**Six-rotor surveillance drone, 1,600 mm class**

**Who needs it and why**
- Police, fire and civil-protection services, which buy by public tender and keep aircraft for years.
- They need a large battery-powered hexacopter with a stabilised zoom camera. It must also lift other equipment and travel in an ordinary service van.
- Crews set it up outdoors, often in the dark, so wrong assembly must be impossible.

**Volume**
- 200 aircraft a year.

**Flight**
- 1,600 mm between opposite rotor axes.
- 90 minutes in the air without payload.
- At most 17.5 kg ready to fly, with batteries and camera, without payload.
- 10 kg of payload, placed anywhere along the rails.
- Full thrust at least 1.5 times the weight with full payload.

**Camera**
- Looks 135° to either side, 25° above the horizon and straight down.
- Keeps the picture level at up to 40° of bank.
- Turns at 120°/s.
- At least 200 mm between camera and ground when parked.

**Must fit**
- The services' battery packs: 22.2 V, 22 Ah, 2.5 kg, 64 x 195 x 90 mm. The aircraft runs on a 48 V system.
- Their payload mounts, which hang on two round rails of 12 mm, 140 mm apart.

**Handling**
- No packed piece longer than 1 m, propellers included.
- Packing and setting up need at most one small hand key; changing batteries needs no tools.
- No rotor can be fitted where it would turn the wrong way.

**Environment and safety**
- A passing shower must not reach the electronics in the body.
- One failed control supply must not take control away.

# The design

**1. What the brief loads the aircraft with**

I plan on 20 kg ready to fly, an estimate to be weighed, and 30 kg with payload.
- Hover at 30 kg: 30 × 9.81 / 6 = 49 N a rotor.
- Full thrust: 90 N a rotor, so 6 × 90 / 294 = 1.84 times the weight.
- Arm: 90 N acts 502 mm outside the hull's stub, which makes 45 N·m.
- Landing: 294 / 2 = 147 N a leg, before any impact.

**2. Large propellers between close neighbours**

Neighbouring rotors stand 800 mm apart. Propellers of 28 inches (710 mm) pass each other at about 85 mm, since the rotors lean 4.5° inward. Propellers of 24 inches would need about 17% more hover power, since ideal power goes with 1/diameter.

At 49 N a propeller takes about 1.6 N·m, and at 90 N 3.0 N·m. Payload at a rail's end, 260 mm off centre, asks for more than plain hover: 98 × 0.26 = 25.5 N·m to balance. The two rotors at that end then carry 49 + 25.5 / (4 × 0.69) = 58 N and take 1.9 N·m. An 8110 outrunner is rated at only 1.7. So I take an 8112, whose stator is 12 mm high instead of 10: that makes 1.7 × 12 / 10 = 2.0 N·m rated and 3.9 peak, for about 30 g more, and it drives directly. Wound for 110 rpm a volt, it needs 33.8 V for the 3,720 rpm of full thrust, which leaves 10 of the 44.4 V for losses. The motor's 12 mm shaft runs in two 6901 bearings. A circlip under the lower one takes the propeller's pull.

With one hole pattern for both hands, a loose propeller could go on the wrong motor. So clockwise propellers, clamps and bells have their four screws on a square of 17 mm, the others on one of 20 mm. The holes then miss each other by 2.1 mm, and a screw has only 0.2 mm of play to each side.

**3. Four packs, and why not six**

Two strings of two packs give 44.4 V and 4 × 22.2 × 22 = 1,954 Wh. Hover takes about 1,900 W, so 80% of the charge lasts 1,563 / 1,900 h = 49 minutes. Six packs raise the mass to 25 kg and the power by 1.25^1.5 = 1.40. Half as much energy again then buys only four minutes, so four packs stay.

They stand on edge in a row, at a pitch of 67 mm, between fences and foam pads. Each has its own hook-and-loop strap.

**4. Arms that plug in**

Arms folded down at the stub would put the pods' outer edges 30 mm below the ground: 536 − 502 − 64. Longer legs would cure that but make a bigger package. So each arm unplugs.

- A spigot enters a socket on two short lands of 47 and 45.5 mm, about 27 mm apart. They take the moment as 45,000 / 27 = 1.7 kN each.
- An M56 x 1.5 nut draws the spigot home over an O-ring; an M3 set screw locks the nut.
- Two key pins stand 120° apart for one direction of rotation and 150° for the other. Neither arm enters the other's socket.
- Power and throttle contacts mate in the same stroke. The socket half floats 0.5 mm, so arms of one hand interchange.

**5. A closed hull with a metal path inside it**

Two plates with the arms clamped between them would be light, but would leave the electronics in the rain. Carbon shells would be lighter and stiffer. But hull and pods make 1,400 hollow shells a year, each laid up by hand.

I choose rotomoulded PA6: 2.5 mm for the hull, 1.5 for the pods. This costs mass, and nylon alone is too soft for the arms' moments. A 2 mm aluminium rib therefore runs from each socket to the floor plate and to a riveted rim ring. Ribs end 1.2 mm short of the hull's untooled inside, and epoxy fills the gap.

**6. Arms and pods**

The arm is PA6-GF30 with a 2 mm wall, tapering from 50 to 32 mm. Just past the spigot it carries 90 × 420 / 3,040 = 12 MPa. A milled bracket on its tenon carries the motor, so the pod is only a fairing. The speed controller lies on the pod's slotted cover, with its fins in the air.

**7. Legs, skids and rails**

Two fixed legs splay by 18.5°. Each is a 7075 tube of 22 x 1. Below its sleeve it carries 147 × 127 / 331 = 56 MPa at rest. Skids are 14 x 2.

The rails are 12 x 1 tubes, 500 mm long. With 10 kg at their rear end, 110 mm behind the hangers, each carries 50 × 110 / 88 = 63 MPa, or 115 MPa at full thrust.

**8. A quiet camera**

The ball hangs on pan, roll and tilt motors with hollow shafts. Leads pass through the shafts, and pins in grooves stop each axis, so no slip rings are needed.

Reaching 120°/s in 0.1 s takes 21 rad/s². I estimate 0.47 kg on the pan axis, within a 70 mm radius of gyration: 0.0023 × 21 = 0.05 N·m, against 0.12 rated. Roll moves less and has 0.1. The ball, 0.22 kg, needs about 0.005 on tilt, against 0.04.

Twelve silicone balls of 0.6 N/mm carry about 0.63 kg at 17 Hz. That is under half of the rotors' 37 Hz in hover.

**9. Current and control**

Each string has a 100 A fuse and each arm a 40 A one. I expect 43 A in hover without payload, 80 A at 30 kg, and at most 235 A for seconds. A round power board shares this out.

Two 5 V converters feed the flight controller, and either is enough. If they shared a feed or a 5 V lead, one fault there would take both away. So each has its own fused outlet on the power board, and its own leads from there and on to the flight controller. The diodes are at that end, so that a shorted lead can't pull down the other.

Supply leads run on both sides of each arm rib. In the pods, loops let the cover come 50 mm clear before it is unplugged.

**10. Making 200 a year**

- Hull and pods: rotomoulded, with generous blends and even walls; openings are routed. The stubs leave 0.5 mm a side to bore for the sockets.
- Arms, 1,200 a year: injection moulded round a core, which the taper releases.
- Lid: thermoformed ASA, stiffened by a bonded ring.
- Plates, wall ribs, lid ring and support ring: routed phenolic laminate. Arm ribs, leg ribs and rim ring: laser-cut aluminium, the leg ribs also bent.
- Couplings, motor bases and bells: turned, then milled. Brackets, rail clamps and hinge: milled.
- Legs, skids, rails and mast: sawn tube.
- Ball, yoke and antenna mounts: printed in PA12, since their shapes are intricate and few are needed.
- Bought: propellers (drilled to the pattern of their hand), stators, magnet rings, controllers, gimbal motors, camera, avionics, connectors, latch, bearings and fasteners.

**11. Order of assembly**

1. Rivet on the latch. Bond in ribs and backing plates; bolt on the leg brackets.
2. Fit sockets, floor plate, rim ring and hinge base.
3. Fit boards, avionics and antennas; lay the leads.
4. Add legs, mast, gimbal and rails.
5. Close the bay with support ring, fuses, deck and fences.
6. Build the arms, each with the spigot and bell of its hand, and plug them in.
7. Fit packs and lid. Check each motor's direction, then fit the propellers.

**12. Service**

- Packs: unhook the latch, open the lid to 110°, part plug and strap.
- Arm: loosen one set screw and unscrew the nut.
- Speed controller: four screws free the pod's cover, and two more hold the controller on it.

**13. Check against the brief**

| Target | Verdict |
|---|---|
| 1,600 mm between rotors | Met where their axes cross the arms |
| 90 minutes | Missed: about 49, so 90 would take packs with 90 / 49 = 1.8 times the energy at the same weight. Even at 17.5 kg, which would give about 60, it would be 90 / 60 = 1.5 times; whether such packs can be bought must be checked |
| 17.5 kg | Missed: about 20, through nylon walls and metal ribs. Carbon shells would save part of the 2.5 kg; how much has to be worked out, and the control and telemetry antennas would have to move outside them |
| 10 kg anywhere along the rails | Not shown yet: with it at a rail's end, two motors need 1.9 N·m against 2.0 rated, both estimates, so the 8112's rating must be measured. The rails hold: 115 MPa against about 240 at yield |
| Thrust 1.5 times weight | Met by calculation with a centred payload: 1.84. With it at a rail's end, 90 / 58 = 1.55 is too close to call on an estimated mass. This and the motors' rating hold up to (90 / 1.5 − 9.2) × 6 / 9.81 − 10 = 21 kg ready to fly, which the weighing must confirm |
| Camera angles | Met: 150° each way, 30° up, 90° down, 45° of roll. At 40° of bank, the view to the low side ends 10° under the horizon |
| 120°/s | Met by calculation in level flight; to be tested when banked, where the pan arm's weight also loads its motor |
| 200 mm under the camera | Met: about 240 with the ball rolled |
| Packs, 48 V, rails | Met: places of 67 x 200 for packs of 64 x 195; 44.4 V nominal; rails of 12 mm, 140 apart |
| Pieces under 1 m | Met: 888 for an arm with its propeller lengthwise, and about 690 for the hull with legs and mast, so all of it goes into a van |
| One key; packs without tools | Met: 1.5 mm for the collars' set screws, as the propellers stay on; latch, plugs and straps part by hand |
| No wrong rotor position | Met for crews: the arms are keyed, and a loose propeller of the wrong hand can't be screwed on. Missed in the workshop: a motor of the wrong hand fits any arm, so each hand needs its own bolt circle. A propeller also goes on upside down, which a pin on the bell, off the axes and diagonals of the screws' square, and a hole for it in the propeller must prevent |
| Shower | To be tested. Gasket, O-rings and grommets guard the hull; the motors are open |
| One failed supply | Met: either converter is enough, and each has its own fuse and leads, up to the diodes at the flight controller |

Weak spots that stay open:
- The arms' first modes are estimated at 9 to 17 Hz, under the 20 Hz that the attitude control would like. So it is set to soft gains; flight tests must show whether it also needs a notch filter. Reaching 20 Hz from 9 takes (20 / 9)² = 4.9 times the stiffness. Even a solid arm of this nylon gives less than 4, so it takes a stiffer material, such as carbon; the wall, and how far coupling and hull yield, have to be worked out.
- A skid sags up to 2.9 mm at 30 kg: 147 × 454³ / (48 × 71,700 × 1,395). The tee stands 3.2 mm off the ground and the rubber caps give too, so it may touch at full load, and a hard landing scrapes it. Caps of more than 27 mm must lift it.
- The fixed legs stand in the picture to each side, and rails and propellers enter it when the camera looks up. The buyer must say whether that will do or the legs must retract.
- The power board still has to be tested at peak current.
A failed radio must not leave the rotors turning. There is no contactor, so only the pack plugs cut the supply. Nobody should have to reach between turning rotors for those, so the telemetry link carries a second motor cut.

To the buyer: the model that follows has neither carbon shells nor packs that hold more, and so misses the 17.5 kg and the 90 minutes. Would you accept about 20 kg and 49 minutes, or pay for hand-laid carbon shells and change to packs that hold more? And may the fixed legs stand in the picture to each side, or must they retract?

design.py (build123d, millimetres) builds the pieces and their assembly, and ends with product, the parts list, where each made piece names the folder of its shop programs. Its other words: bodies: what moves as one, the first standing still; joins: how the copies of a body hold; joints: a tree, each at 0 in the pose drawn; after: joints that move first; holds_by: the pair that keeps a setting, or hand, or load; stops: copies that meet at the end of a range; cables: drawn only; order: each copy with the way it comes from, and how far; show: about six seconds of the product at work; slings: cloth or cord fast to two bodies; bends: pressed aside as the other moves; carries: the load of its use; yearly: how many are made in a year; spec: the ratings, loads, sizes and flows of such a product; drives: what moves each axis; tools: tool points with their payload; balances: it walks, flies, swims or balances. Part 1 of 4:

FILE: design.py
"""Six-rotor surveillance aircraft of the 1600 class, with plug-in arms and a three-axis ball camera."""

import functools
import math

from build123d import *


# Layout. The nose points to -y; heights in the hull count from its belly.
WHEELBASE = 1600
ARMS = 6
DIHEDRAL = 4.5
BELLY_Z = 467
ARM_Z = 46  # where the arms' axes meet
MOTOR_X = WHEELBASE / 2 / math.cos(math.radians(DIHEDRAL))  # along an arm
PROP_ANGLES = (84, 98, 98, 94, 94, 101)
GLUE = 0.1  # bond line
CLEAR = {2: 2.4, 2.2: 2.6, 2.5: 2.9, 3: 3.4, 4: 4.5, 5: 5.3}  # clearance holes
PILOT = {2.2: 1.7}  # holes for tapping screws
PRINT_PLAY = 0.3
PITCH = {2: 0.4, 2.5: 0.45, 3: 0.5, 4: 0.7, 5: 0.8}

# Hull
HULL_WALL = 2.5
HULL_H = 122
BELLY_R = 175
RIM_R = 179
OPENING_R = 162
BAY_X, BAY_Y, BAY_CORNER = 139, 104, 10  # the hatch is let out for the packs' corners
RIM_RING_T, RIM_RING_R, RIM_RIVET_R, RIM_RIVETS = 1.5, 178.5, 173.5, 12
RIM_Z = HULL_H + RIM_RING_T
HULL_SIDE = ((191, 7), (203, 25), (210, 62), (205, 91), (193, 112))  # radius, height
SHOULDER_ROWS = ((170, 63, 50, 3.0), (190, 59, 49, 2.9), (208, 53, 46.5, 2.7), (224, 44, 41, 2.4), (236, 34, 33.5, 2.1), (245, 24, 24, 2.0))  # along the arm, half width, half height, fullness
SHOULDER_BLEND = 16
STUB_D, STUB_END, STUB_BLEND = 55, 300, 9
BELLY_SLOTS = ((96, -54), (-92, 48))
BELLY_SLOT_L, BELLY_SLOT_W = 24, 8
GROMMET_LIP, GROMMET_T, SERVICE_LEAD_D = 1, 1.2, 3
WHIP_AT, WHIP_WAY, WHIP_L, WHIP_THREAD = (150, -46), (0.5, 0, -0.85), 130, 6.35  # SMA bulkhead

# Lid, hinge and latch
LID_GAP, LID_EDGE = 4, 0.3  # under the lid's ring, and from there to the dome's edge
LID_WALL = 1.2
LID_R, LID_H, LID_CROWN = 180, 63, 69
LID_SIDE = ((177.5, 10), (169, 22), (152, 34), (115, 47), (58, 62))  # radius, height
FACET_APEX, FACET_SLOPE = 69, 11.5
GASKET_W, GASKET_T = 6, 5.5  # 5 of foam, squeezed by 30%, on its tape
LID_STOP_Y, LID_STOP_D = -173, 8
HINGE_Y, HINGE_Z = 187, 5.2  # its axis, over the rim
HINGE_W, HINGE_LEAF_W, HINGE_T, HINGE_ROOT, HINGE_SCREW_Y = 35, 18, 2, 168.5, 173
HINGE_PIN_D, HINGE_LEAF_BORE, KNUCKLE_R = 3, 3.05, 3
LID_OPEN = 110
STAY_W, STAY_T, STAY_Y, STAY_TAIL, STAY_FOLD_Y, WASHER_T = 10, 0.8, -55, 7, -50, 0.5
LATCH_W, LATCH_L, LATCH_T, LATCH_SCREW_X, LATCH_PIVOT_H = 22, 12, 1.5, 8, 7
LATCH_Z, KEEPER_Z = 111, 17.5  # on the hull, on the lid
LATCH_OPEN = 100

# Inside of the hull
PLATE_T = 2
FLOOR_R = 153
FLOOR_TOP = HULL_WALL + PLATE_T
FLOOR_WINDOWS, FLOOR_WINDOW_D, BOARD_WINDOW_D = ((84, 74), (-84, 84), (0, 128), (0, -80), (-100, -88), (100, -88), (60, 26), (-48, 22)), 30, 50
RIB_R, RIB_W, RIB_WINDOW_PITCH = 169, 44, 35
RIB_GAP = 1.2  # every rib ends this far from the untooled inside of the hull, and is filleted to it with thickened epoxy
RIB_HEAD, RIB_IN, TAB_TOP = HULL_H - HULL_WALL - RIB_GAP, 152.5, RIM_Z + 1.5  # a tab stands through the rim ring at any height within 1.5
RING_LUG_R, RING_LUG_W = 149, 12
ARM_RIB_T, ARM_RIB_TOE, ARM_RIB_TAB = 2, 135, 8
ARM_RIB = ((175, HULL_WALL), (184, 6.5), (195, 15), (210, 19.5), (225, 26), (235, 33.5), (242, 40), (256, 41.5), (252, 89.5), (240, 89.5), (235, 91.5), (225, 98), (210, 103.5), (195, 107), (185, 114.5), (177, RIB_HEAD))  # out from the axis, height
ARM_RIB_WINDOWS = (((163, 14), (180, 16), (208, 29), (226, 43), (163, 54)), ((161, 63), (227, 52), (161, 103)), ((172, 107), (238, 54), (238, 79), (208, 95)))
LEG_RIB_T, LEG_RIB_BEND, LEG_RIB_Y, LEG_RIB_EDGE_Y, LEG_RIB_TAB = 2.5, 2.5, 24, 9, 6
LEG_RIB = ((171, 8), (184, 32), (184, 60), (166, RIB_HEAD), (RIB_IN + LEG_RIB_TAB, RIB_HEAD), (RIB_IN + LEG_RIB_TAB, TAB_TOP), (RIB_IN, TAB_TOP), (RIB_IN, 32), (147, 24), (117, 12), (117, 8))  # its web
LEG_RIB_WINDOW = ((160, 36), (176, 36), (176, 58), (160, 106))
CLINCH = {2.5: (6.3, 1.5, 4.2), 4: (7.9, 2, 5.4)}  # self-clinching nuts: across, high, hole
POST_R, POST_H, POST_D, DECK_SCREW = 148, 25, 5, (143.5, 37)
RING_IN, RING_OUT, RING_SHELF, SHELF_POST = 140, 157, 105, (26, 130)
RING_Z = FLOOR_TOP + POST_H
DECK_Z = RING_Z + PLATE_T
DECK_X, DECK_Y, DECK_WINDOWS_Y = RING_LUG_R - 0.5, 107, (-80, -40, -14, 28, 54, 80)
DECK_POSTS = [(x, y) for x in (-32, 32) for y in (-62, 8)]
PAD_T = 4
PACK_W, PACK_L, PACK_H, PACK_PITCH = 64, 195, 90, 67  # 6S 22 Ah, on edge; the bay takes packs of 67 x 200
PACK_Z = DECK_Z + PLATE_T + PAD_T
PACKS_X = [(k - 1.5) * PACK_PITCH for k in range(4)]
FENCE_L, FENCE_H, FENCE_T, SIDE_PAD_T = 96, 28, 1.5, 3
FENCE_X = PACKS_X[-1] + PACK_W / 2 + SIDE_PAD_T
STRAP_W, STRAP_T, STRAP_ROOT_H, STRAP_LAP = 20, 1.2, 75, 55
STRAPS_X = [x - math.copysign(14, x) for x in PACKS_X]
PACK_INLETS = [((k - 1.5) * 26, 129.5) for k in range(4)]
PACK_TURNS = (180, 0, 0, 180)  # the plugs are keyed: the inner two have their plus pin at the rear, the outer two in front
PACK_PLUG, INLET_EAR, INLET_FLANGE_T = (30, 14, 16, 7), 18.5, 2  # AS150U: width, thickness, the pins' pitch and diameter
FUSE_AT, FUSE_PITCH, FUSE_BLADE_T, STUD_NUT_H = (78, 118), 30, 0.8, 4.7  # MIDI
LUG_WAYS, LUG_REACH, LUG_T, LUG_TUBE = (85, 70), 20, 1.7, 7  # 10 mm2, M5
SWITCH_AT, SWITCH_D = (0, -130), 12
BOARD_T, BOARD_POST_H = 1.6, 5
BOARD_Z = FLOOR_TOP + BOARD_POST_H
PDB_AT, PDB_D, PDB_LEAD_HOLE = (0, 66), 90, 5.2
PDB_HOLES = [(x, y) for x in (-14, 14) for y in (-36, 36)]
PDB_WAYS, PDB_SOCKET_R, OUTLET_PITCH = (0, 40, 140, 180, 220, 320), 33, 7.2  # one outlet for each arm
PDB_PLUS, PDB_MINUS = ((-5.5, 25), (5.5, 25)), ((-5.5, 34), (5.5, 34))
PDB_SERVICE = ((8.25, -36), (3.75, -36), (-5, -36))  # fused outlets for the two 5 V converters and the gimbal's converter
CONVERTER_AT, CONVERTER_L, CONVERTER_W = (-76, -50), 66, 60
CONVERTER_HOLES = [(x, y) for x in (-29, 29) for y in (-26, 26)]
CONVERTER_PLUGS = {"supply 1": (19.25, 25.5), "supply 2": (14.75, 25.5), "video": (-5, -25.5), "flight controller 1": (-17.5, -25.5), "flight controller 2": (28, 3)}
TAPE_T = 1
MODULES = {  # place, size
    "Flight controller": ((0, -22), (39, 58, 17)), "Video transmitter": ((60, -30), (48, 68, 21)), "Telemetry radio": ((40, -100), (50, 28, 12)), "Receiver": ((-40, -102), (44, 26, 12)),
    "Gimbal converter": ((-76, -4), (46, 22, 12))}
FLEX_W, FLEX_L, FLEX_T, FLEX_AT = 6, 56, 0.5, (15, 18)  # antennas on the wall rib at the nose

# Arm coupling. Lengths count outward from the stub's end.
SOCKET_D, SOCKET_L, SOCKET_BODY_L, PRONG_W = 50.8, 66, 46, 18  # the stub has 0.5 a side to bore
SOCKET_SCREW_Z, SOCKET_SCREW_HOLE = -42, 3.1
COUPLING_D, NOSE_D, COUPLING_PLAY, COUPLING_BORE = 47, 45.5, 0.04, 43  # two short lands, which meet only in the last 7 of the stroke
COUPLING_THREAD, COUPLING_PITCH, THREAD_L = 56, 1.5, 9
SPIGOT_NOSE, LEAD_IN = -31, 3
FLANGE_D, FLANGE_T, TAIL_L = 53.5, 3, 70
SEAL_CORD, SEAL_SEAT_D, SEAL_SEAT_L = 1.5, COUPLING_D + 2.4, 2
KEY_D, KEY_L, KEY_Z, KEY_SLOT_L, KEY_SLOT_W, KEY_FLARE = 3, 4, -19, 17.5, 3.1, 1  # the keys enter 5 before the contacts meet
KEY_WAYS = ((0, 120), (0, 150))  # for an anticlockwise and a clockwise rotor: neither arm enters the other's socket at any angle
CARRIER_D, CARRIER_SEAT, CARRIER_TAB = COUPLING_BORE - 2 * GLUE, 16, 1
ARM_PLUG, PLUG_STROKE, PLUG_BACK, JACK_L = (22, 11, 11, 4.5), 8, 13, 21  # XT90: width, thickness, the pins' pitch and diameter
JACK_FLANGE_D, JACK_FLANGE_W, JACK_FLANGE_T, JACK_FLOAT, JACK_LIP_D, JACK_LIP_T = 40, 15, 2, 0.5, 36, 1.5
COLLAR_D, COLLAR_END_D, COLLAR_L, COLLAR_BAND = 63, 60.5, 15, 8
COLLAR_SCREW_Z, COLLAR_SCREW_L = 10.4, 5  # locks the collar to the spigot's flange
RIVET_AT, RIVET_D, RIVET_GRIP = 62, 3.2, 3.1  # from the arm's root
SMALL_RIVET_D = 2.4
RIVET_HOLE, SMALL_RIVET_HOLE = RIVET_D + 0.1, SMALL_RIVET_D + 0.1

# Arm and motor pod. Heights in the pod count from the arm's axis.
ARM_START = STUB_END + THREAD_L + FLANGE_T
ARM_D, ARM_TIP_D = 50, 32
ARM_WALL = 2
NECK = 84  # from the motor's axis to the arm's shoulder
ARM_L = MOTOR_X - NECK - ARM_START
ARM_TAPER = (ARM_D - ARM_TIP_D) / ARM_L
TENON_D, TENON_L, TENON_KEY_W, TENON_KEY_DEPTH = 29, 50, 3, 0.7
POD_R, POD_BELT = 64.5, 4
POD_BOTTOM, POD_BOTTOM_R = -20, 57.5
POD_TOP, POD_TOP_R = 33, 54
POD_EDGE, NECK_BLEND = 2, 7
POD_WALL = 1.5
WELL_R, WELL_OPEN_R, WELL_GAP = 46, 37, 1  # the well's floor stands clear of the motor bracket
MOTOR_Z, SCREW_PAD_T = 22, 3
SHELF_W, SHELF_T, SHELF_END, SHELF_FLANGE_T, SHELF_FLANGE_H = 40, 2.5, 20, 2, 10  # the motor bracket
EYE_R, EYE_L, EYE_RINGS, SHELF_WINDOW_D = 16.5, 21, (4, 8), 20  # two rings, one at each end of the eye
COVER_D, COVER_T = 108, 1.5
COVER_SCREWS = [(x, y) for x in (-11, 11) for y in (-47, 47)]
FIN_L, FIN_W, FINS, FIN_PITCH = 52, 28, 8, 6.8
VENT_SLOT_Y, SIDE_VENT_Y, SIDE_VENT_R, RIM_VENT_R, RIM_VENT_SPAN = 25, 33, 42, 48, 42
RIM_VENTS = (23, 115, 203, 295)  # where each begins
ESC_SCREW_X = 30
ESC_L, ESC_W, ESC_H = 66, 38, 16
POD_PLUG_W, POD_PLUG_T, POD_PLUG_L, POD_PLUG_NOSE = 21, 8, 10, 7

# Motor, 8112 class. Heights count from its base.
MOTOR_D, BELL_TOP, BOSS_TOP = 87, 29, 36
BASE_D, BASE_T, BASE_HUB_D, BASE_H = 59, 6, 29, 20
MOTOR_BOLT_R = 20  # four M4
STATOR_D, STATOR_BORE, STATOR_Z, STATOR_H, SLOTS, POLES = 80, 56, 9, 12, 36, 42
AIR_GAP, YOKE_RING_BORE, MAGNET_RING_Z, MAGNET_RING_TOP = 0.4, 84.4, 8, 24
BELL_RECESS_Z, BELL_VENTS, SPOKES = 25.5, 24, 6
SHAFT_D, BEARING_D, BEARING_W, BEARING_Z = 12, 24, 6, (3, 14)  # 6901
BEARING_SEAT_D, JOURNAL_D, BELL_SEAT_D = BEARING_D - 0.015, SHAFT_D - 0.01, SHAFT_D + 0.04  # N7, g5, and pressed into H7
CLIP_T, CLIP_GROOVE_D, WAVE_T = 1, 11.5, 0.5
PILOT_D = 10

# Propeller, bought, in carbon laminate, 28 x 12 inch: 46 N at 2,650 rpm and 1.5 N m, 90 N at 3,720 rpm and 3 N m
HUB_D, HUB_H, CLAMP_T = 38, 6, 2
PROP_BOLTS = [[(x, y) for x in (-half, half) for y in (-half, half)] for half in (10, 8.5)]  # for an anticlockwise and a clockwise rotor: neither takes the other's propeller
BLADE_EDGE = 0.8
BLADE_ROWS = (  # radius, leading and trailing edge across, their heights, thickness
    (6, 14, -14, 3, 3, 5), (24, 15, -16, 3.9, 2.1, 5.2), (45, 17, -22, 7.5, -1.5, 4.8), (70, 21, -32, 11, -7, 4.2), (100, 24, -38, 12.5, -10, 4), (140, 24, -38, 11.5, -8, 3.6),
    (190, 22, -34, 9, -5.5, 3.1), (240, 19, -29, 7, -3, 2.6), (285, 15, -24, 5, -1.5, 2.1), (320, 11, -20, 4, -0.5, 1.8), (342, 7, -17.5, 3, 0, 1.5), (355, 2, -16, 2.5, 0.5, 1.3))
CAMBER = 0.03
CHORD_STEPS = (0, 0.04, 0.12, 0.25, 0.4, 0.6, 0.8, 1)

# Landing gear. Lengths on a leg count up from the skid's axis.
SKID_X, LEG_SPLAY = 303, 18.5
SKID_D, SKID_L, LEG_D, TUBE_WALL = 14, 476, 22, 1
SKID_WALL = 2
CAP_D, CAP_L, CAP_DEPTH, CAP_GRIP = 27, 42, 32, 0.8
REAR_CAP_L, REAR_CAP_DEPTH, REAR_CAP_NECK = 29, 25, 6
TEE_D, TEE_TOP, TEE_SEAT, TEE_BOTTOM = 25, 38, 12, -9.5
TEE_EAR_W, TEE_EAR_Y, TEE_EAR_H, TEE_SCREW_Y, TEE_SLIT, TEE_SLIT_L = 11, 19, 10, 15.7, 2, 20
TEE_SLEEVE_D, TEE_SLEEVE_L, TEE_BOLT_Z = 16.5, 44, 21
LEG_SLEEVE_D, LEG_SLEEVE_Z, LEG_TOP, LEG_SHOULDER = 26, 400, 436, 440
TONGUE_T, TONGUE_TOP, LEG_BOLTS_Z, LEG_BOLT_D, LEG_PIN_D = 14, 470, (448, 463), 4.1, 3.2
BRACKET_X, BRACKET_L, BRACKET_W, BRACKET_T, CHEEK_T = 144, 56, 46, 4, 4
BRACKET_BOLTS = [(x, y) for x in (-21, 21) for y in (-17, 17)]
BACKING_W, BACKING_T = 8, 5

# Payload rails and damped mount
RAIL_X, RAIL_D, RAIL_FRONT, RAIL_L = 70, 12, -240, 500
HANGER_Y, HANGER_H, HANGER_POST_D, HANGER_FOOT_W, HANGER_FOOT_T = 150, 40, 6, 11, 2
CLAMP_W, CLAMP_L, CLAMP_H, CLAMP_SLIT, CLAMP_SCREW_X = 28, 8, 8, 2, 10.5
CLAMP_BORE, CLAMP_LEAD_IN = RAIL_D + 0.05, 0.5
RAIL_Z = BELLY_Z - HANGER_H - CLAMP_H
MOUNT_Y, MOUNT_Z = 42, RAIL_Z + CLAMP_H
DAMPER_AT, DISC_D, DAMPER_R, DAMPER_H, DAMPER_NECK = 48, 36, 12, 9, 5
DAMPER_D, DAMPER_WALL = 11, 0.6  # hollow: 0.6 N/mm each, so that the gimbal floats at 17 Hz, under half of the rotors' 37 Hz
DISC_Z = MOUNT_Z - HANGER_H - PLATE_T
GIMBAL_Z = DISC_Z + PLATE_T + DAMPER_H
BOX_W, BOX_H, BOX_SCREW = 50, 20, 21

# Gimbal. Sizes count from the ball's centre.
BALL_Z, BALL_R, BALL_FLAT, BALL_SPLIT = 303, 52, 47.5, -22
PAN_POSE, TILT_POSE = -6, 5
PAN_STOPS, ROLL_STOPS, TILT_STOPS = (-152, 152), (-47, 47), (-32, 92)  # the controller stays 2 degrees short of each
STOP_PIN_D, STOP_PIN_H, STOP_INSET = 2, 2, 3.5
BALL_WALL = 1.6
GIMBAL_MOTOR_D, GIMBAL_BOLT, GIMBAL_BORE = 36, 7, 7
PAN_ARM_W, PAN_ARM_T, PAN_ARM_Z, PAN_ARM_KNEE = 24, 9, 55, 44
ROLL_Y, ROLL_L = 61, 20
PAN_L = GIMBAL_Z - BALL_Z - PAN_ARM_Z - PAN_ARM_T
WAY_W, WAY_DEPTH, WAY_HOLE_D, WAY_COVER_W, WAY_COVER_T = 6, 5.5, 7, 22, 0.8  # cable way in the pan arm
GIMBAL_LEAD_D, YOKE_WAY_D = 2.6, 6.4  # seven cores of 28 AWG
YOKE_IN, YOKE_H = 53.5, 24
EAR_D, EAR_IN, EAR_OUT, EAR_CAP_T, EAR_SCREW_R = 36, 48.5, 63, 2, 14.5
EAR_FLOOR = {1: 3, -1: 5}  # on the motor's side and the pivot's
TILT_D, TILT_L, TILT_BOLT, TILT_BORE, TILT_WALL = 28, 16, 4.2, 5, 2.5
PIVOT_D, PIVOT_BEARING_D, PIVOT_BEARING_W = 8, 16, 5  # 688
PIVOT_BORE, PIVOT_FLANGE_D, PIVOT_FLANGE_T, PIVOT_SCREW_R = 5, 22, 2, 8
BALL_SCREWS = [(x, z) for x in (-24, 24) for z in (-29, 29)]
CAMERA_BACK, CAMERA_SCREW_Z = 30, 12
CARD_DOOR_WAY = (0.62, -0.66, -0.42)
LENS_RING_D, LENS_SEAT_D, LENS_Y, WINDOW_D, WINDOW_T = 49, 45, -45.5, 41, 2

# Navigation antenna
MAST_X, MAST_D, MAST_BORE, MAST_L = STUB_END + SOCKET_SCREW_Z, 5, 3, 114  # it rings at about 60 Hz, between the rotors' turns (37 to 46 Hz) and their blades (74 to 92 Hz)
MAST_FLAT = 0.5  # at both ends: it gives the compass its heading
FOOT_D, FOOT_H, FOOT_SEAT, FOOT_SCREW_ANGLE, MAST_SCREW_Z = 12, 19, 4, 24, 13
PEG_D, PEG_H, PEG_X = 3, 2, 9
PUCK_D, PUCK_H, PUCK_SEAT_H = 65, 12, 11

LOW = (Align.CENTER, Align.CENTER, Align.MIN)
HIGH = (Align.CENTER, Align.CENTER, Align.MAX)
FLIP = Rot(180, 0, 0)
ARM_PLANE = Plane(Pos(0, 0, ARM_Z) * Rot(0, -DIHEDRAL, 0))  # x runs out along the first arm
LEG_PLANE = Plane(Pos(SKID_X, 0, CAP_D / 2) * Rot(0, -LEG_SPLAY, 0))  # z runs up the right leg


def polar(radius, angle):
    return radius * math.cos(math.radians(angle)), radius * math.sin(math.radians(angle))


def corners(x, y):
    return [(a * x, b * y) for a in (-1, 1) for b in (-1, 1)]


def moved(points, by):
    return [(x + by[0], y + by[1]) for x, y in points]


def turned(profile):
    """The half section of a turned piece, from its (radius, z) corners."""
    with BuildSketch(Plane.XZ) as section:
        Polygon(*profile, align=None)
    return section.sketch


def holes(points, diameter):
    """Round cut-outs in the sketch that is being drawn."""
    with Locations(*points):
        Circle(diameter / 2, mode=Mode.SUBTRACT)


def drill(places, diameter, depth):
    """Holes in the part that is being built, from each place down its z axis."""
    with Locations(*places):
        Cylinder(diameter / 2, depth, align=HIGH, mode=Mode.SUBTRACT)


DECK_SCREWS = corners(*DECK_SCREW)
RING_SCREWS = corners(*polar(POST_R, 67.5)) + [(side * SHELF_POST[0], SHELF_POST[1]) for side in (-1, 1)]
RING_POSTS = DECK_SCREWS + RING_SCREWS
INLET_SCREWS = [(x, y + side * INLET_EAR) for x, y in PACK_INLETS for side in (-1, 1)]
BOARD_POSTS = moved(PDB_HOLES, PDB_AT) + moved(CONVERTER_HOLES, CONVERTER_AT)
FLOOR_SCREWS = RING_POSTS + DECK_POSTS + BOARD_POSTS
HANGERS = corners(RAIL_X, HANGER_Y)
MOUNTS = corners(RAIL_X, MOUNT_Y)
CLAMP_SCREWS = [(-CLAMP_SCREW_X, 0), (CLAMP_SCREW_X, 0)]
HANGER_POSTS = [p for at in HANGERS for p in moved(CLAMP_SCREWS, at)]
MOUNT_SCREWS = [p for at in MOUNTS for p in moved(CLAMP_SCREWS, at)]
LEG_SCREWS = [(side * (BRACKET_X + x), side * y) for side in (1, -1) for x, y in BRACKET_BOLTS]
RIM_HOLES = [polar(RIM_RIVET_R, 360 / RIM_RIVETS * (k + 0.5)) for k in range(RIM_RIVETS)]
STAY_X, STAY_FOOT_Y = DECK_SCREW[0], -DECK_SCREW[1]
STAY_SCREWS = [(side * STAY_X, STAY_Y) for side in (1, -1)]
STAY_FEET = [p for p in DECK_SCREWS[::-1] if p[1] < 0]
FUSES = [(side * FUSE_AT[0], FUSE_AT[1]) for side in (-1, 1)]
FUSE_STUDS = [(x + math.copysign(1, x) * end * FUSE_PITCH / 2, y) for x, y in FUSES for end in (-1, 1)]
HULL_HINGE_SCREWS = [(side * (HINGE_W + HINGE_LEAF_W) / 4, HINGE_SCREW_Y) for side in (-1, 1)]
LID_HINGE_SCREWS = [(side * HINGE_LEAF_W / 4, HINGE_SCREW_Y) for side in (-1, 1)]
LATCH_SCREWS = [Pos(side * LATCH_SCREW_X, 0) for side in (-1, 1)]
MOTOR_BOLTS = [polar(MOTOR_BOLT_R, 45 + 90 * k) for k in range(4)]
DISCS = corners(DAMPER_AT, DAMPER_AT)
DISC_DAMPERS = [polar(DAMPER_R, 120 * k) for k in range(3)]
DISC_PLACES = [Pos(x, y) * Rot(0, 0, math.degrees(math.atan2(y, x))) for x, y in DISCS]
DAMPERS = [tuple((at * Pos(p)).position)[:2] for at in DISC_PLACES for p in DISC_DAMPERS]
GIMBAL_BOLTS = corners(GIMBAL_BOLT, GIMBAL_BOLT)
TILT_BOLTS = corners(TILT_BOLT, TILT_BOLT)
FOOT_PLACES = [Rot(0, 0, way) * ARM_PLANE.location * Pos(MAST_X, 0, 0) for way in (180, 0)]
MAST_SCREW = Pos(MAST_D / 2 - MAST_FLAT + 6.5, 0, STUB_D / 2 + MAST_SCREW_Z) * Rot(0, 90, 0)
FOOT_SCREWS = [Rot(side * FOOT_SCREW_ANGLE, 0, 0) * Pos(0, 0, STUB_D / 2) for side in (-1, 1)]
STUB_ENDS = [Rot(0, 0, 360 / ARMS * k) * ARM_PLANE.location * Pos(STUB_END, 0, 0) * Rot(0, 90, 0) for k in range(ARMS)]  # z runs out along the arm, x down
SOCKET_SCREWS = [Rot(0, 0, way) * Pos(STUB_D / 2, 0, SOCKET_SCREW_Z) * Rot(0, 90, 0) for way in (90, -90)]


# Hull and lid

def across_arm(x):
    """The plane square to the first arm, x from the hull's axis."""
    return Plane(ARM_PLANE.from_local_coords((x, 0, 0)), x_dir=(0, 1, 0), z_dir=ARM_PLANE.x_dir)


def hull_side():
    return Edge.make_spline([Vector(p) for p in ((BELLY_R, 0), *HULL_SIDE, (RIM_R, HULL_H))], tangents=[Vector(1, 0), Vector(-0.96, 0.28)], scale=False)


def lid_side():
    return Edge.make_spline([Vector(p) for p in ((LID_R, 0), *LID_SIDE, (0, LID_CROWN))], tangents=[Vector(-0.14, 0.99), Vector(-1, 0)], scale=False)


def seat_at_nose(side, height):
    """A place on the nose of the hull or lid: y runs up the slope, z out of it."""
    point = side.intersect(Axis((0, height, 0), (1, 0, 0))).vertices()[0].center()
    way = side.tangent_at(point)
    return Plane((0, -point.X, point.Y), x_dir=(1, 0, 0), z_dir=(0, -way.Y, -way.X)).location


LATCH_SEAT = seat_at_nose(hull_side(), LATCH_Z)
KEEPER_SEAT = seat_at_nose(lid_side(), KEEPER_Z) * Pos(0, 0, GLUE)  # bedded in sealant


def inside_of(side, inset):
    """The curve that runs a wall's thickness inside a side."""
    points = [side @ (k / 16) + Vector(0, 0, inset).cross(side % (k / 16)) for k in range(17)]
    return Edge.make_spline(points, tangents=[side % 0, side % 1], scale=False) if inset else side


def hull_section(inset):
    side = inside_of(hull_side(), inset)
    with BuildSketch(Plane.XZ) as section:
        with BuildLine():
            Polyline(side @ 0, (0, inset), (0, (side @ 1).Y), side @ 1)
            add(side)
        make_face()
        Rectangle(2 * STUB_END, 2 * (HULL_H - inset), mode=Mode.INTERSECT)
    return section.sketch


def shoulder_section(k, inset):
    x, width, height, fullness = SHOULDER_ROWS[k]
    before, after = SHOULDER_ROWS[max(k - 1, 0)], SHOULDER_ROWS[min(k + 1, len(SHOULDER_ROWS) - 1)]
    along, across = polar(inset, math.degrees(math.atan2(after[0] - before[0], before[2] - after[2])))
    bulge = lambda v: math.copysign(abs(round(v, 6)) ** (2 / fullness), v)
    with BuildSketch(across_arm(x - along)) as section:
        with BuildLine():
            Spline([((width - across) * bulge(c), (height - across) * bulge(s)) for c, s in (polar(1, a) for a in range(-90, 270, 15))], periodic=True)
        make_face()
    return section.sketch


@functools.cache
def hull_body(inset=0):
    """The closed hull with its six stubs: its outside, or the room within a wall of that thickness."""
    with BuildPart() as stub:
        loft([shoulder_section(k, inset) for k in range(len(SHOULDER_ROWS))])
        with BuildSketch(across_arm(STUB_END - inset)):
            with Locations(Rot(0, 0, 90)):
                Circle(STUB_D / 2 - inset)
        extrude(amount=SHOULDER_ROWS[2][0] - STUB_END)
        fillet(stub.edges(Select.NEW).filter_by(GeomType.BSPLINE), STUB_BLEND + inset)
    with BuildPart() as hull:
        revolve(hull_section(inset).rotate(Axis.Z, 180 / ARMS), Axis.Z)
        with PolarLocations(0, ARMS):
            add(stub.part)
        fillet(hull.edges(Select.NEW), SHOULDER_BLEND + inset)
    return hull.part


def hull_holes():
    """Everything that is drilled in the hull: places, diameter, depth."""
    below = lambda points: [Pos(p) * FLIP for p in points]
    through = HULL_WALL + 2
    return [
        ([Rot(0, 0, 360 / ARMS * k) * across_arm(STUB_END).location for k in range(ARMS)], SOCKET_D + 2 * GLUE, SOCKET_L + 4),
        ([stub * at for stub in STUB_ENDS for at in SOCKET_SCREWS], SOCKET_SCREW_HOLE, through),
        (below(FLOOR_SCREWS + HANGER_POSTS), CLEAR[3], through),
        (below(LEG_SCREWS), CLEAR[4], through),
        (below([WHIP_AT]), 6.5, through),
        (below([SWITCH_AT]), SWITCH_D + 0.2, through),
        ([Pos(*p, HULL_H) for p in HULL_HINGE_SCREWS], 7, through),
        ([Pos(*p, HULL_H) for p in RIM_HOLES], RIVET_HOLE, through),
        ([LATCH_SEAT * at for at in LATCH_SCREWS], SMALL_RIVET_HOLE, through),
        ([foot * at for foot in FOOT_PLACES for at in FOOT_SCREWS], CLEAR[2.5], through),
        ([FOOT_PLACES[0] * Pos(0, 0, STUB_D / 2)], MAST_BORE, through)]


def hatch(grow=0):
    with BuildSketch() as outline:
        Circle(OPENING_R + grow)
        RectangleRounded(2 * (BAY_X + grow), 2 * (BAY_Y + grow), BAY_CORNER + grow)
    return outline.sketch


def make_hull():
    with BuildPart() as hull:
        add(hull_body())
        add(hull_body(HULL_WALL), mode=Mode.SUBTRACT)
        extrude(Pos(0, 0, HULL_H - 2 * HULL_WALL) * hatch(), 3 * HULL_WALL, dir=(0, 0, 1), mode=Mode.SUBTRACT)
        for places, diameter, depth in hull_holes():
            drill([at * Pos(0, 0, 1) for at in places], diameter, depth + 1)
        with BuildSketch():
            with Locations(*BELLY_SLOTS):
                SlotOverall(BELLY_SLOT_L, BELLY_SLOT_W)
        extrude(amount=2 * HULL_WALL, mode=Mode.SUBTRACT)
    return hull.part


def lid_body(inset=0, skirt=0):
    """The lid's dome with its six facets, down to skirt below its edge."""
    side = inside_of(lid_side(), inset)
    hem = side @ 0 - (side % 0) * 20
    with BuildPart() as dome:
        with BuildSketch(Plane.XZ):
            with BuildLine():
                add(side)
                Polyline(side @ 1, (0, hem.Y), hem, side @ 0)
            make_face()
        revolve(axis=Axis.Z)
        with PolarLocations(0, ARMS):
            with Locations(Pos(0, 0, FACET_APEX) * Rot(0, FACET_SLOPE, 0) * Pos(0, 0, -inset)):
                Box(4 * LID_R, 4 * LID_R, LID_H, align=LOW, mode=Mode.SUBTRACT)
        split(bisect_by=Plane.XY.offset(LID_H - inset), keep=Keep.BOTTOM)
        split(bisect_by=Plane.XY.offset(-skirt))
    return dome.part


def make_lid():
    with BuildPart() as lid:
        add(lid_body(skirt=1))
        add(lid_body(LID_WALL, skirt=2), mode=Mode.SUBTRACT)
        split(bisect_by=Plane.XY.offset(LID_EDGE))
        drill([KEEPER_SEAT * at * Pos(0, 0, 1) for at in LATCH_SCREWS], CLEAR[2.5], LID_WALL + 3)
    return lid.part


def make_lid_ring():
    """It presses on the gasket; two gussets beside the packs take the stays."""
    with BuildSketch() as opening:
        add(hatch())
        with Locations(*[(math.copysign(BAY_X + LID_R / 2, x), y + STAY_TAIL - LID_R / 2) for x, y in STAY_SCREWS]):
            Rectangle(LID_R, LID_R, mode=Mode.SUBTRACT)
        fillet(opening.vertices().filter_by(lambda v: abs(v.Y - STAY_Y - STAY_TAIL) < 0.01), 3)
    with BuildPart() as ring:
        with BuildSketch():
            Circle(LID_R - LID_WALL - 0.45)
            add(opening.sketch, mode=Mode.SUBTRACT)
            holes(LID_HINGE_SCREWS, CLEAR[2.5])
            holes(STAY_SCREWS, CLEAR[3])
        extrude(amount=PLATE_T)
    return ring.part


def make_rim_ring():
    """Riveted and bonded on the rim, under the gasket. It takes the push of the arms' and legs' ribs, whose tabs are bonded in its slots."""
    with BuildSketch() as opening:
        add(hatch())
        for count, width in ((ARMS, RING_LUG_W), (2, RING_LUG_W + 2 * LEG_RIB_Y + LEG_RIB_T)):
            with PolarLocations(RING_LUG_R, count):
                RectangleRounded(RIM_RING_R, width, 2, align=(Align.MIN, Align.CENTER), mode=Mode.SUBTRACT)
    with BuildPart() as ring:
        with BuildSketch():
            Circle(RIM_RING_R)
            add(opening.sketch, mode=Mode.SUBTRACT)
            with PolarLocations(RIB_IN + ARM_RIB_TAB / 2, ARMS):
                Rectangle(ARM_RIB_TAB + 3 * GLUE, ARM_RIB_T + 3 * GLUE, mode=Mode.SUBTRACT)
            with Locations(*corners(RIB_IN + LEG_RIB_TAB / 2, LEG_RIB_Y + LEG_RIB_T / 2)):
                Rectangle(LEG_RIB_TAB + 3 * GLUE, LEG_RIB_T + 3 * GLUE, mode=Mode.SUBTRACT)
            holes(RIM_HOLES, RIVET_HOLE)
            holes(HULL_HINGE_SCREWS, CLINCH[2.5][2])
        extrude(amount=RIM_RING_T)
    return ring.part


def make_gasket():
    with BuildPart() as gasket:
        with BuildSketch():
            add(hatch(GASKET_W))
            add(hatch(), mode=Mode.SUBTRACT)
        extrude(amount=GASKET_T)
    return gasket.part


STAY_LOW, STAY_HIGH = DECK_Z + PLATE_T + FENCE_T + STAY_T / 2, RIM_Z + LID_GAP - STAY_T / 2
HINGE_AXIS = Axis((0, HINGE_Y, RIM_Z + HINGE_Z), (-1, 0, 0))
STAY_L = (Vertex(0, STAY_Y, STAY_HIGH).rotate(HINGE_AXIS, LID_OPEN).center() - Vector(0, STAY_FOOT_Y, STAY_LOW)).length  # from hole to hole


def make_lid_stay():
    """Webbing from the deck to the lid's ring, taut when the lid is open; it lies in three folds beside the packs."""
    rise = (STAY_HIGH - STAY_LOW) / 3
    turn = (STAY_L - 1.5 * math.pi * rise + STAY_FOOT_Y + STAY_Y + 2 * STAY_FOLD_Y) / 4
    ends = [STAY_FOOT_Y - STAY_TAIL, turn, STAY_FOLD_Y, turn, STAY_Y - STAY_TAIL]
    with BuildPart() as stay:
        with BuildSketch(Plane.YZ):
            for k in range(4):
                with Locations(((ends[k] + ends[k + 1]) / 2, STAY_LOW + k * rise)):
                    Rectangle(abs(ends[k + 1] - ends[k]), STAY_T)
            for k in range(3):
                with Locations(Pos(ends[k + 1], STAY_LOW + (k + 0.5) * rise) * Rot(0, 0, 180 * k)):
                    SlotArc(Edge.make_circle(rise / 2, start_angle=-90, end_angle=90), STAY_T)
        extrude(amount=STAY_W / 2, both=True)
        drill([Pos(0, STAY_FOOT_Y, STAY_LOW + STAY_T), Pos(0, STAY_Y, STAY_HIGH + STAY_T)], CLEAR[3], 2 * STAY_T)
    return stay.part


def make_belly_grommet():
    """Its slit grips the lead, and what is left of it drains and vents the hull."""
    with BuildPart() as grommet:
        for z, grow, height in ((-GROMMET_T, 2 * GROMMET_LIP, GROMMET_T), (0, 0, HULL_WALL), (HULL_WALL, 2 * GROMMET_LIP, GROMMET_T)):
            with BuildSketch(Plane.XY.offset(z)):
                SlotOverall(BELLY_SLOT_L + grow, BELLY_SLOT_W + grow)
                SlotOverall(BELLY_SLOT_L - BELLY_SLOT_W + SERVICE_LEAD_D, SERVICE_LEAD_D, mode=Mode.SUBTRACT)
            extrude(amount=height)
    return grommet.part


def hinge_plate():
    with BuildSketch() as plate:
        with Locations((0, HINGE_ROOT)):
            RectangleRounded(HINGE_W, HINGE_Y + 6 - HINGE_ROOT, 2, align=(Align.CENTER, Align.MIN))
            RectangleRounded(HINGE_LEAF_W + 0.4, 26, 2.5, mode=Mode.SUBTRACT)
        holes(HULL_HINGE_SCREWS, CLEAR[2.5])
    return plate.sketch


def make_hinge_base():
    """The fixed leaf, outside the gasket; the lid's leaf lies between its wings."""
    with BuildPart() as base:
        extrude(hinge_plate(), HINGE_T)
        with Locations(*[(x, HINGE_Y, HINGE_T) for x, _ in HULL_HINGE_SCREWS]):
            Box((HINGE_W - HINGE_LEAF_W) / 2, 2 * KNUCKLE_R, HINGE_Z + KNUCKLE_R - HINGE_T, align=LOW)
        with Locations((0, HINGE_Y, HINGE_Z)):
            Cylinder(HINGE_PIN_D / 2 - 0.01, HINGE_W, rotation=(0, 90, 0), mode=Mode.SUBTRACT)
    return base.part


LEAF_UNDERSIDE = HINGE_Z - KNUCKLE_R


def leaf_section():
    with BuildSketch(Plane.YZ) as section:
        with Locations((HINGE_Y, HINGE_Z)):
            Circle(KNUCKLE_R)
        with Locations((HINGE_ROOT, LEAF_UNDERSIDE)):
            Rectangle(HINGE_Y - HINGE_ROOT, LID_GAP - LEAF_UNDERSIDE, align=Align.MIN)
        fillet(section.vertices().sort_by_distance((HINGE_Y - KNUCKLE_R, LID_GAP, 0))[0], 2.2)
        holes([(HINGE_Y, HINGE_Z)], HINGE_LEAF_BORE)
    return section.sketch


def make_hinge_leaf():
    with BuildPart() as leaf:
        extrude(leaf_section(), HINGE_LEAF_W / 2 - GLUE, both=True)
        drill([Pos(*p, LID_GAP) for p in LID_HINGE_SCREWS], CLEAR[2.5], LID_GAP)
    return leaf.part


# The rubber draw latch: a strap on the hull, whose bar is pulled over the horns of a keeper on the lid

BAR_D, BAR_H, STRAP_NECK, STRAP_UNDER, STRAP_OVER, TAB_L = 5, 4.5, 5, 1.5, 3, 9
LID_PLACE = Pos(0, 0, RIM_Z + LID_GAP)
LATCH_PIVOT = (LATCH_SEAT * Pos(0, 0, LATCH_PIVOT_H)).position
LATCH_REACH = (LID_PLACE * KEEPER_SEAT * Pos(0, 3, BAR_H)).position - LATCH_PIVOT
LATCH_LINE = Plane(LATCH_PIVOT, x_dir=(1, 0, 0), z_dir=Vector(1, 0, 0).cross(LATCH_REACH)).location


def latch_plate(hole):
    with BuildSketch() as plate:
        RectangleRounded(LATCH_W, LATCH_L, 3)
        holes(LATCH_SCREWS, hole)
    return plate.sketch


def make_latch_base():
    with BuildPart() as base:
        extrude(latch_plate(SMALL_RIVET_HOLE), LATCH_T)
        with BuildSketch(Plane.YZ):
            with Locations((0, LATCH_PIVOT_H)):
                Circle(3.5)
            Rectangle(7, LATCH_PIVOT_H, align=(Align.CENTER, Align.MIN))
        extrude(amount=STRAP_NECK, both=True)
        with Locations((0, 0, LATCH_T)):
            Box(STRAP_NECK + 0.4, LATCH_L, 2 * LATCH_PIVOT_H, align=LOW, mode=Mode.SUBTRACT)
        with Locations((0, 0, LATCH_PIVOT_H)):
            Cylinder(1, 2 * STRAP_NECK, rotation=(0, 90, 0))
        with Locations(LATCH_SEAT.inverse() * LATCH_LINE * Rot(LATCH_OPEN, 0, 0) * Pos(0, 2.5, STRAP_OVER)):
            Box(2 * STRAP_NECK, 5, 2, align=LOW)  # the strap's stop
    return base.part


def make_latch_strap():
    with BuildPart() as strap:
        with BuildSketch(Plane.YZ):
            Circle(STRAP_OVER - 0.1)
            with Locations((0, STRAP_OVER)):
                Rectangle(LATCH_REACH.length, STRAP_UNDER + STRAP_OVER, align=(Align.MIN, Align.MAX))
                Rectangle(LATCH_REACH.length + TAB_L, STRAP_OVER - 0.5, align=(Align.MIN, Align.MAX))  # the pull tab
            Circle(1.1, mode=Mode.SUBTRACT)
        extrude(amount=STRAP_NECK / 2, both=True)
        with Locations((0, LATCH_REACH.length, 0)):
            Cylinder(BAR_D / 2, 2 * STRAP_NECK + 1, rotation=(0, 90, 0))
    return strap.part


def make_latch_keeper():
    with BuildPart() as keeper:
        extrude(latch_plate(CLEAR[2.5]), LATCH_T)
        with BuildSketch(Plane.YZ):
            Polygon((-5, LATCH_T), (1, LATCH_T), (1, 6.2), (-1, 8), (-3, 8), align=None)
            holes([(3, BAR_H)], BAR_D)
        extrude(amount=STRAP_NECK + 0.4, both=True)
        with Locations((0, 0, LATCH_T)):
            Box(STRAP_NECK + 0.6, LATCH_L, 10, align=LOW, mode=Mode.SUBTRACT)
    return keeper.part


# Plates and units in the hull

def make_floor_plate():
    with BuildPart() as plate:
        with BuildSketch():
            Circle(FLOOR_R)
            with Locations(*corners(BRACKET_X + 10, (LEG_RIB_EDGE_Y + LEG_RIB_Y + LEG_RIB_T) / 2)):
                RectangleRounded(BRACKET_L + 22, LEG_RIB_Y + LEG_RIB_T - LEG_RIB_EDGE_Y + 2, 2, mode=Mode.SUBTRACT)
            with PolarLocations(FLOOR_R, ARMS):
                SlotOverall(2 * (FLOOR_R - ARM_RIB_TOE + ARM_RIB_T), ARM_RIB_T + 2 * GLUE, mode=Mode.SUBTRACT)
            holes([WHIP_AT], 12)
            with Locations(*BELLY_SLOTS):
                SlotOverall(BELLY_SLOT_L + 2 * GROMMET_LIP + 1, BELLY_SLOT_W + 2 * GROMMET_LIP + 1, mode=Mode.SUBTRACT)
            holes([PDB_AT, CONVERTER_AT], BOARD_WINDOW_D)
            holes(FLOOR_WINDOWS, FLOOR_WINDOW_D)
            holes(FLOOR_SCREWS, CLEAR[3])
            holes([SWITCH_AT], SWITCH_D + 0.2)
        extrude(amount=PLATE_T)
    return plate.part


RIB_H = RIB_HEAD - HULL_WALL


def make_wall_rib():
    """Stands on the belly, between two arms, and props the rim."""
    with BuildPart() as rib:
        with BuildSketch():
            Rectangle(RIB_W, RIB_H)
            with GridLocations(2 * RIB_W - 8, 1, 2, 1):
                RectangleRounded(RIB_W, RIB_H - 20, 12, mode=Mode.SUBTRACT)
            with GridLocations(1, RIB_WINDOW_PITCH, 1, 3):
                RectangleRounded(RIB_W - 20, 28, 3, mode=Mode.SUBTRACT)
        extrude(amount=PLATE_T)
    return rib.part


def rib_window(points):
    with BuildSketch() as window:
        Polygon(*points, align=None)
        fillet(window.vertices(), 2)
    return window.sketch


def make_arm_rib():
    """Stands in an arm's plane. Its tongue lies in the slots of the arm's socket, and it takes the arm's moment to the floor plate and the rim ring."""
    tab = [(RIB_IN + ARM_RIB_TAB, RIB_HEAD), (RIB_IN + ARM_RIB_TAB, TAB_TOP - 1), (RIB_IN + ARM_RIB_TAB - 1, TAB_TOP), (RIB_IN + 1, TAB_TOP), (RIB_IN, TAB_TOP - 1)]
    with BuildPart() as rib:
        with BuildSketch():
            Polygon(*ARM_RIB, *tab, (RIB_IN, DECK_Z), (ARM_RIB_TOE, 9), (ARM_RIB_TOE, HULL_WALL), align=None)
            for points in ARM_RIB_WINDOWS:
                add(rib_window(points), mode=Mode.SUBTRACT)
        extrude(amount=ARM_RIB_T)
    return rib.part


def leg_rib_outline(low):
    """The web, run on down to the foot."""
    with BuildSketch() as outline:
        Polygon((LEG_RIB[0][0], low), *LEG_RIB, (LEG_RIB[-1][0], low), align=None)
        add(rib_window(LEG_RIB_WINDOW), mode=Mode.SUBTRACT)
    return outline.sketch


def make_leg_rib_right():
    """Its foot is bolted to a leg's bracket through the belly, and its tab stands in the rim ring, which takes the leg's moment."""
    with BuildPart() as rib:
        with BuildSketch(Plane.YZ):
            with Locations((0, HULL_WALL + HULL_H)):
                RectangleRounded(2 * (LEG_RIB_Y + LEG_RIB_T), 2 * HULL_H, LEG_RIB_BEND + LEG_RIB_T)
                RectangleRounded(2 * LEG_RIB_Y, 2 * (HULL_H - LEG_RIB_T), LEG_RIB_BEND, mode=Mode.SUBTRACT)
        extrude(amount=STUB_END)
        split(bisect_by=Plane.ZX.offset(LEG_RIB_EDGE_Y))
        extrude(Plane.XZ * leg_rib_outline(0), BRACKET_W, dir=(0, 1, 0), mode=Mode.INTERSECT)
        drill([Pos(p) * FLIP for p in LEG_SCREWS], CLINCH[4][2], HULL_WALL + LEG_RIB_T)
    return rib.part


def make_leg_rib_left():
    with BuildPart() as rib:
        mirror(make_leg_rib_right(), Plane.XZ)
    return rib.part


def plug_outline(size, play=0):
    """A plug's section; its pins lie along y."""
    with BuildSketch() as outline:
        RectangleRounded(size[1] + 2 * play, size[0] + 2 * play, 2.5 + play)
    return outline.sketch


def make_support_ring():
    """Carries the deck; its rear shelf holds the packs' plugs and fuses."""
    with BuildSketch() as window:
        Circle(RING_IN)
        split(bisect_by=Plane.XZ.offset(-RING_SHELF))
        fillet(window.vertices().group_by(Axis.Y)[-1], 20)
    with BuildPart() as ring:
        with BuildSketch():
            Circle(RING_OUT)
            Rectangle(2 * DECK_X, 2 * RING_OUT + 2, mode=Mode.INTERSECT)
            with PolarLocations(DECK_X, ARMS):  # it lifts out past the rim ring's lugs
                RectangleRounded(RING_OUT, RING_LUG_W + 2, 2, align=(Align.MIN, Align.CENTER), mode=Mode.SUBTRACT)
            add(window.sketch, mode=Mode.SUBTRACT)
            holes(RING_POSTS, CLEAR[3])
            holes(INLET_SCREWS, CLEAR[2.5])
            holes(FUSE_STUDS, CLEAR[5])
            with Locations(*PACK_INLETS):
                add(plug_outline(PACK_PLUG, 0.1), mode=Mode.SUBTRACT)
        extrude(amount=PLATE_T)
    return ring.part


DECK_WINDOWS = [(x, y) for x in PACKS_X for y in DECK_WINDOWS_Y]


def make_battery_deck():
    with BuildPart() as deck:
        with BuildSketch() as sketch:
            Circle(RING_OUT)
            Rectangle(2 * DECK_X, 2 * DECK_Y, mode=Mode.INTERSECT)
            fillet(sketch.vertices(), 6)
            with Locations(*DECK_WINDOWS):
                SlotOverall(52, 18, mode=Mode.SUBTRACT)
            with Locations(*[(x, side * (PACK_L / 2 + 2)) for x in STRAPS_X for side in (-1, 1)]):
                SlotOverall(STRAP_W + 6, 5, mode=Mode.SUBTRACT)
            holes(DECK_SCREWS + DECK_POSTS, CLEAR[3])
        extrude(amount=PLATE_T)
    return deck.part

def make_battery_pad():
    with BuildPart() as pad:
        with BuildSketch():
            RectangleRounded(4 * PACK_PITCH - 4, PACK_L - 10, 8)
            holes(DECK_POSTS, 8)
        extrude(amount=PAD_T)
    return pad.part


def make_battery():
    with BuildPart() as pack:
        with BuildSketch():
            RectangleRounded(PACK_W, PACK_L, 6)
        extrude(amount=PACK_H)
        fillet(pack.edges().group_by(Axis.Z)[-1], 3)
    return pack.part


def make_pack_fence():
    """An angle beside the outer pack; its foot lies on the deck, z = 0, under two of the deck's screws."""
    with BuildPart() as fence:
        with BuildSketch(Plane.XZ):
            with Locations((FENCE_X + FENCE_H, FENCE_H)):
                RectangleRounded(2 * FENCE_H, 2 * FENCE_H, 2 * FENCE_T)
                RectangleRounded(2 * (FENCE_H - FENCE_T), 2 * (FENCE_H - FENCE_T), FENCE_T, mode=Mode.SUBTRACT)
            Rectangle(DECK_X, FENCE_H, align=Align.MIN, mode=Mode.INTERSECT)
        extrude(amount=FENCE_L / 2, both=True)
        drill([Pos(*p, FENCE_T) for p in DECK_SCREWS], CLEAR[3], FENCE_T)
    return fence.part


def make_side_pad():
    """One on the right side of every pack and one on the left fence: they fill the bay from fence to fence, and give as the packs swell."""
    with BuildPart() as pad:
        with BuildSketch():
            RectangleRounded(FENCE_L, FENCE_H - PAD_T, 3)
        extrude(amount=SIDE_PAD_T)
    return pad.part


def webbing(width, height):
    """A strap bent to a U, with its inside corners at z = 0."""
    with BuildSketch(Plane.YZ) as section:
        with Locations((0, height)):
            RectangleRounded(width + 2 * STRAP_T, 2 * (height + STRAP_T), 1 + STRAP_T)
            RectangleRounded(width, 2 * height, 1, mode=Mode.SUBTRACT)
        Rectangle(2 * width, 2 * height, mode=Mode.INTERSECT)
    return section.sketch


def make_strap_root():
    """The loop tape, laced into the deck before this goes in."""
    with BuildPart() as root:
        extrude(webbing(PACK_L, STRAP_ROOT_H), STRAP_W / 2, both=True)
    return root.part


def make_battery_strap():
    """The hook tape, drawn over a pack and pressed on both ends of the loop tape."""
    with BuildPart() as strap:
        extrude(webbing(PACK_L + 2 * STRAP_T, PACK_Z + PACK_H - DECK_Z - STRAP_ROOT_H + STRAP_LAP), STRAP_W / 2, both=True)
    return strap.part


def make_power_board():
    with BuildPart() as board:
        with BuildSketch():
            Circle(PDB_D / 2)
            holes(PDB_HOLES, 3.2)
            holes(PDB_PLUS + PDB_MINUS, PDB_LEAD_HOLE)
            holes([Rot(0, 0, way) * Pos(PDB_SOCKET_R, side * OUTLET_PITCH / 2) for way in PDB_WAYS for side in (-1, 1)], 2.7)
        extrude(amount=BOARD_T)
    return board.part


def make_converter_board():
    with BuildPart() as board:
        with BuildSketch():
            Rectangle(CONVERTER_L, CONVERTER_W)
            holes(CONVERTER_HOLES, 3.2)
        extrude(amount=BOARD_T)
    return board.part


def make_module(name):
    """A bought unit in its case, on its foam tape, with a row of sockets in each end."""
    x, y, z = MODULES[name][1]
    with BuildPart() as module:
        Box(x - 6, y - 6, TAPE_T, align=LOW)
        with BuildSketch(Plane.XY.offset(TAPE_T)):
            RectangleRounded(x, y, 3)
        extrude(amount=z)
        with Locations((0, -y / 2, z / 2), (0, y / 2, z / 2)):
            Box(x - 12, 4, 6, mode=Mode.SUBTRACT)
    return module.part


def make_flex_antenna():
    with BuildPart() as antenna:
        Box(FLEX_W, FLEX_L, FLEX_T, align=LOW)
    return antenna.part


def make_arming_switch():
    with BuildPart() as switch:
        revolve(turned([(0, -18), (SWITCH_D / 2, -18), (SWITCH_D / 2, 0), (7, 0), (7, 1.5), (4.5, 1.5), (4.5, 3), (0, 3)]), Axis.Z)
    return switch.part


def socket_half(size):
    """The half of a connector that is live when unplugged; its mating face lies on z = 0."""
    with BuildPart() as socket:
        extrude(plug_outline(size, -1.1), -PLUG_STROKE)
        chamfer(socket.edges().group_by(Axis.Z)[-1], 0.7)
        extrude(Pos(0, 0, -PLUG_STROKE) * plug_outline(size), JACK_L - PLUG_STROKE, dir=(0, 0, -1))
        drill([Pos(0, side * size[2] / 2) for side in (-1, 1)], size[3], PLUG_STROKE + 1)
    return socket.part


def plug_half(size):
    """The other half, with a shroud round its pins."""
    with BuildPart() as plug:
        extrude(Pos(0, 0, -PLUG_STROKE) * plug_outline(size), PLUG_STROKE + PLUG_BACK, dir=(0, 0, 1))
        extrude(plug_outline(size, -1), -PLUG_STROKE, mode=Mode.SUBTRACT)
        with GridLocations(1, size[2], 1, 2):
            Cylinder(size[3] / 2 + 0.01, PLUG_STROKE, align=HIGH)
    return plug.part


def make_pack_plug():
    with BuildPart() as plug:
        add(plug_half(PACK_PLUG))
        with BuildSketch(Plane.XY.offset(PLUG_STROKE)):
            RectangleRounded(PACK_PLUG[1], 2 * INLET_EAR + 6, 4)
            holes([(0, -INLET_EAR), (0, INLET_EAR)], CLEAR[2.5])
        extrude(amount=-INLET_FLANGE_T)
    return plug.part


def make_fuse():
    """MIDI, 41 x 12 x 8, with its blade on z = 0."""
    with BuildPart() as fuse:
        with BuildSketch():
            RectangleRounded(41, 12, 3)
            holes([(side * FUSE_PITCH / 2, 0) for side in (-1, 1)], CLEAR[5])
        extrude(amount=FUSE_BLADE_T)
        Box(16, 12, 8)
    return fuse.part


def make_lug():
    """A tubular ring terminal; its lead leaves along +x."""
    palm, barrel = 11, 9
    with BuildPart() as lug:
        with BuildSketch():
            Circle(palm / 2)
            Rectangle(palm / 2, palm, align=(Align.MIN, Align.CENTER))
            holes([(0, 0)], CLEAR[5])
        extrude(amount=LUG_T)
        for x, width, height in ((palm / 2, palm, LUG_T), (LUG_REACH - barrel, LUG_TUBE, LUG_TUBE)):
            with BuildSketch(Plane.YZ.offset(x)):
                with Locations((0, height / 2)):
                    RectangleRounded(width, height, 0.49 * height)
        loft()
        extrude(lug.faces().sort_by(Axis.X)[-1], barrel)
        drill([Pos(LUG_REACH, 0, LUG_TUBE / 2) * Rot(0, 90, 0)], 4.8, barrel)
    return lug.part


def make_outlet():
    """An XT60 socket that lies on the board and opens toward +x."""
    with BuildPart() as outlet:
        Box(16, 15.6, 8.2, align=(Align.MIN, Align.CENTER, Align.MIN))
        with Locations((16, 0, 4.1)):
            Box(15, 13.6, 6.4, mode=Mode.SUBTRACT)
    return outlet.part


def make_outlet_plug():
    with BuildPart() as plug:
        with Locations((16, 0, 4.1)):
            Box(7.5, 13.62, 6.42, align=(Align.MAX, Align.CENTER, Align.CENTER))
            Box(9, 15.6, 8.2, align=(Align.MIN, Align.CENTER, Align.CENTER))
    return plug.part


def make_whip():
    knee = Plane((0, 0, -11), z_dir=WHIP_WAY)
    with BuildPart() as whip:
        Cylinder(WHIP_THREAD / 2, FLOOR_TOP + 6, align=LOW)
        Cylinder(5, 11, align=HIGH)
        with Locations(knee):
            Sphere(4.5)
            Cone(3, 1.5, WHIP_L, align=LOW)
    return whip.part


# Navigation antenna

def mast_end(play):
    """The mast's section where it has its flat."""
    with BuildSketch() as section:
        Circle(MAST_D / 2 + play)
        split(bisect_by=Plane.YZ.offset(MAST_D / 2 - MAST_FLAT + play), keep=Keep.BOTTOM)
    return section.sketch


def make_mast_foot():
    """A saddle for a stub, whose axis is x."""
    with BuildPart() as foot:
        with BuildSketch(Plane.YZ):
            Circle(STUB_D / 2 + 2.5)
            Polygon((0, 0), polar(STUB_D, 90 - FOOT_SCREW_ANGLE - 9), polar(STUB_D, 90 + FOOT_SCREW_ANGLE + 9), align=None, mode=Mode.INTERSECT)
        extrude(amount=FOOT_D / 2 + 1, both=True)
        with Locations((0, 0, STUB_D / 2 - 1)):
            Cylinder(FOOT_D / 2, FOOT_H + 1, align=LOW)
        chamfer(foot.edges().sort_by(Axis.Z)[-1], 1)
        with Locations(MAST_SCREW * Pos(0, 0, -0.5)):
            Cylinder(2.6, 4, align=HIGH)
        Cylinder(STUB_D / 2, 20, rotation=(0, 90, 0), mode=Mode.SUBTRACT)
        drill([at * Pos(0, 0, 3) for at in FOOT_SCREWS], CLEAR[2.5], 4)
        extrude(Pos(0, 0, STUB_D / 2 + FOOT_SEAT) * mast_end(GLUE), FOOT_H, dir=(0, 0, 1), mode=Mode.SUBTRACT)
        drill([Pos(0, 0, STUB_D / 2 + FOOT_H)], MAST_BORE, FOOT_H + 1)
        drill([MAST_SCREW], PILOT[2.2], 8)
    return foot.part


def tube(diameter, wall, length):
    with BuildPart() as length_of_tube:
        with BuildSketch():
            Circle(diameter / 2)
            Circle(diameter / 2 - wall, mode=Mode.SUBTRACT)
        extrude(amount=length)
    return length_of_tube.part


MAST_FLATS = ((0, FOOT_H - FOOT_SEAT + 1), (MAST_L - PUCK_SEAT_H - 1, MAST_L))
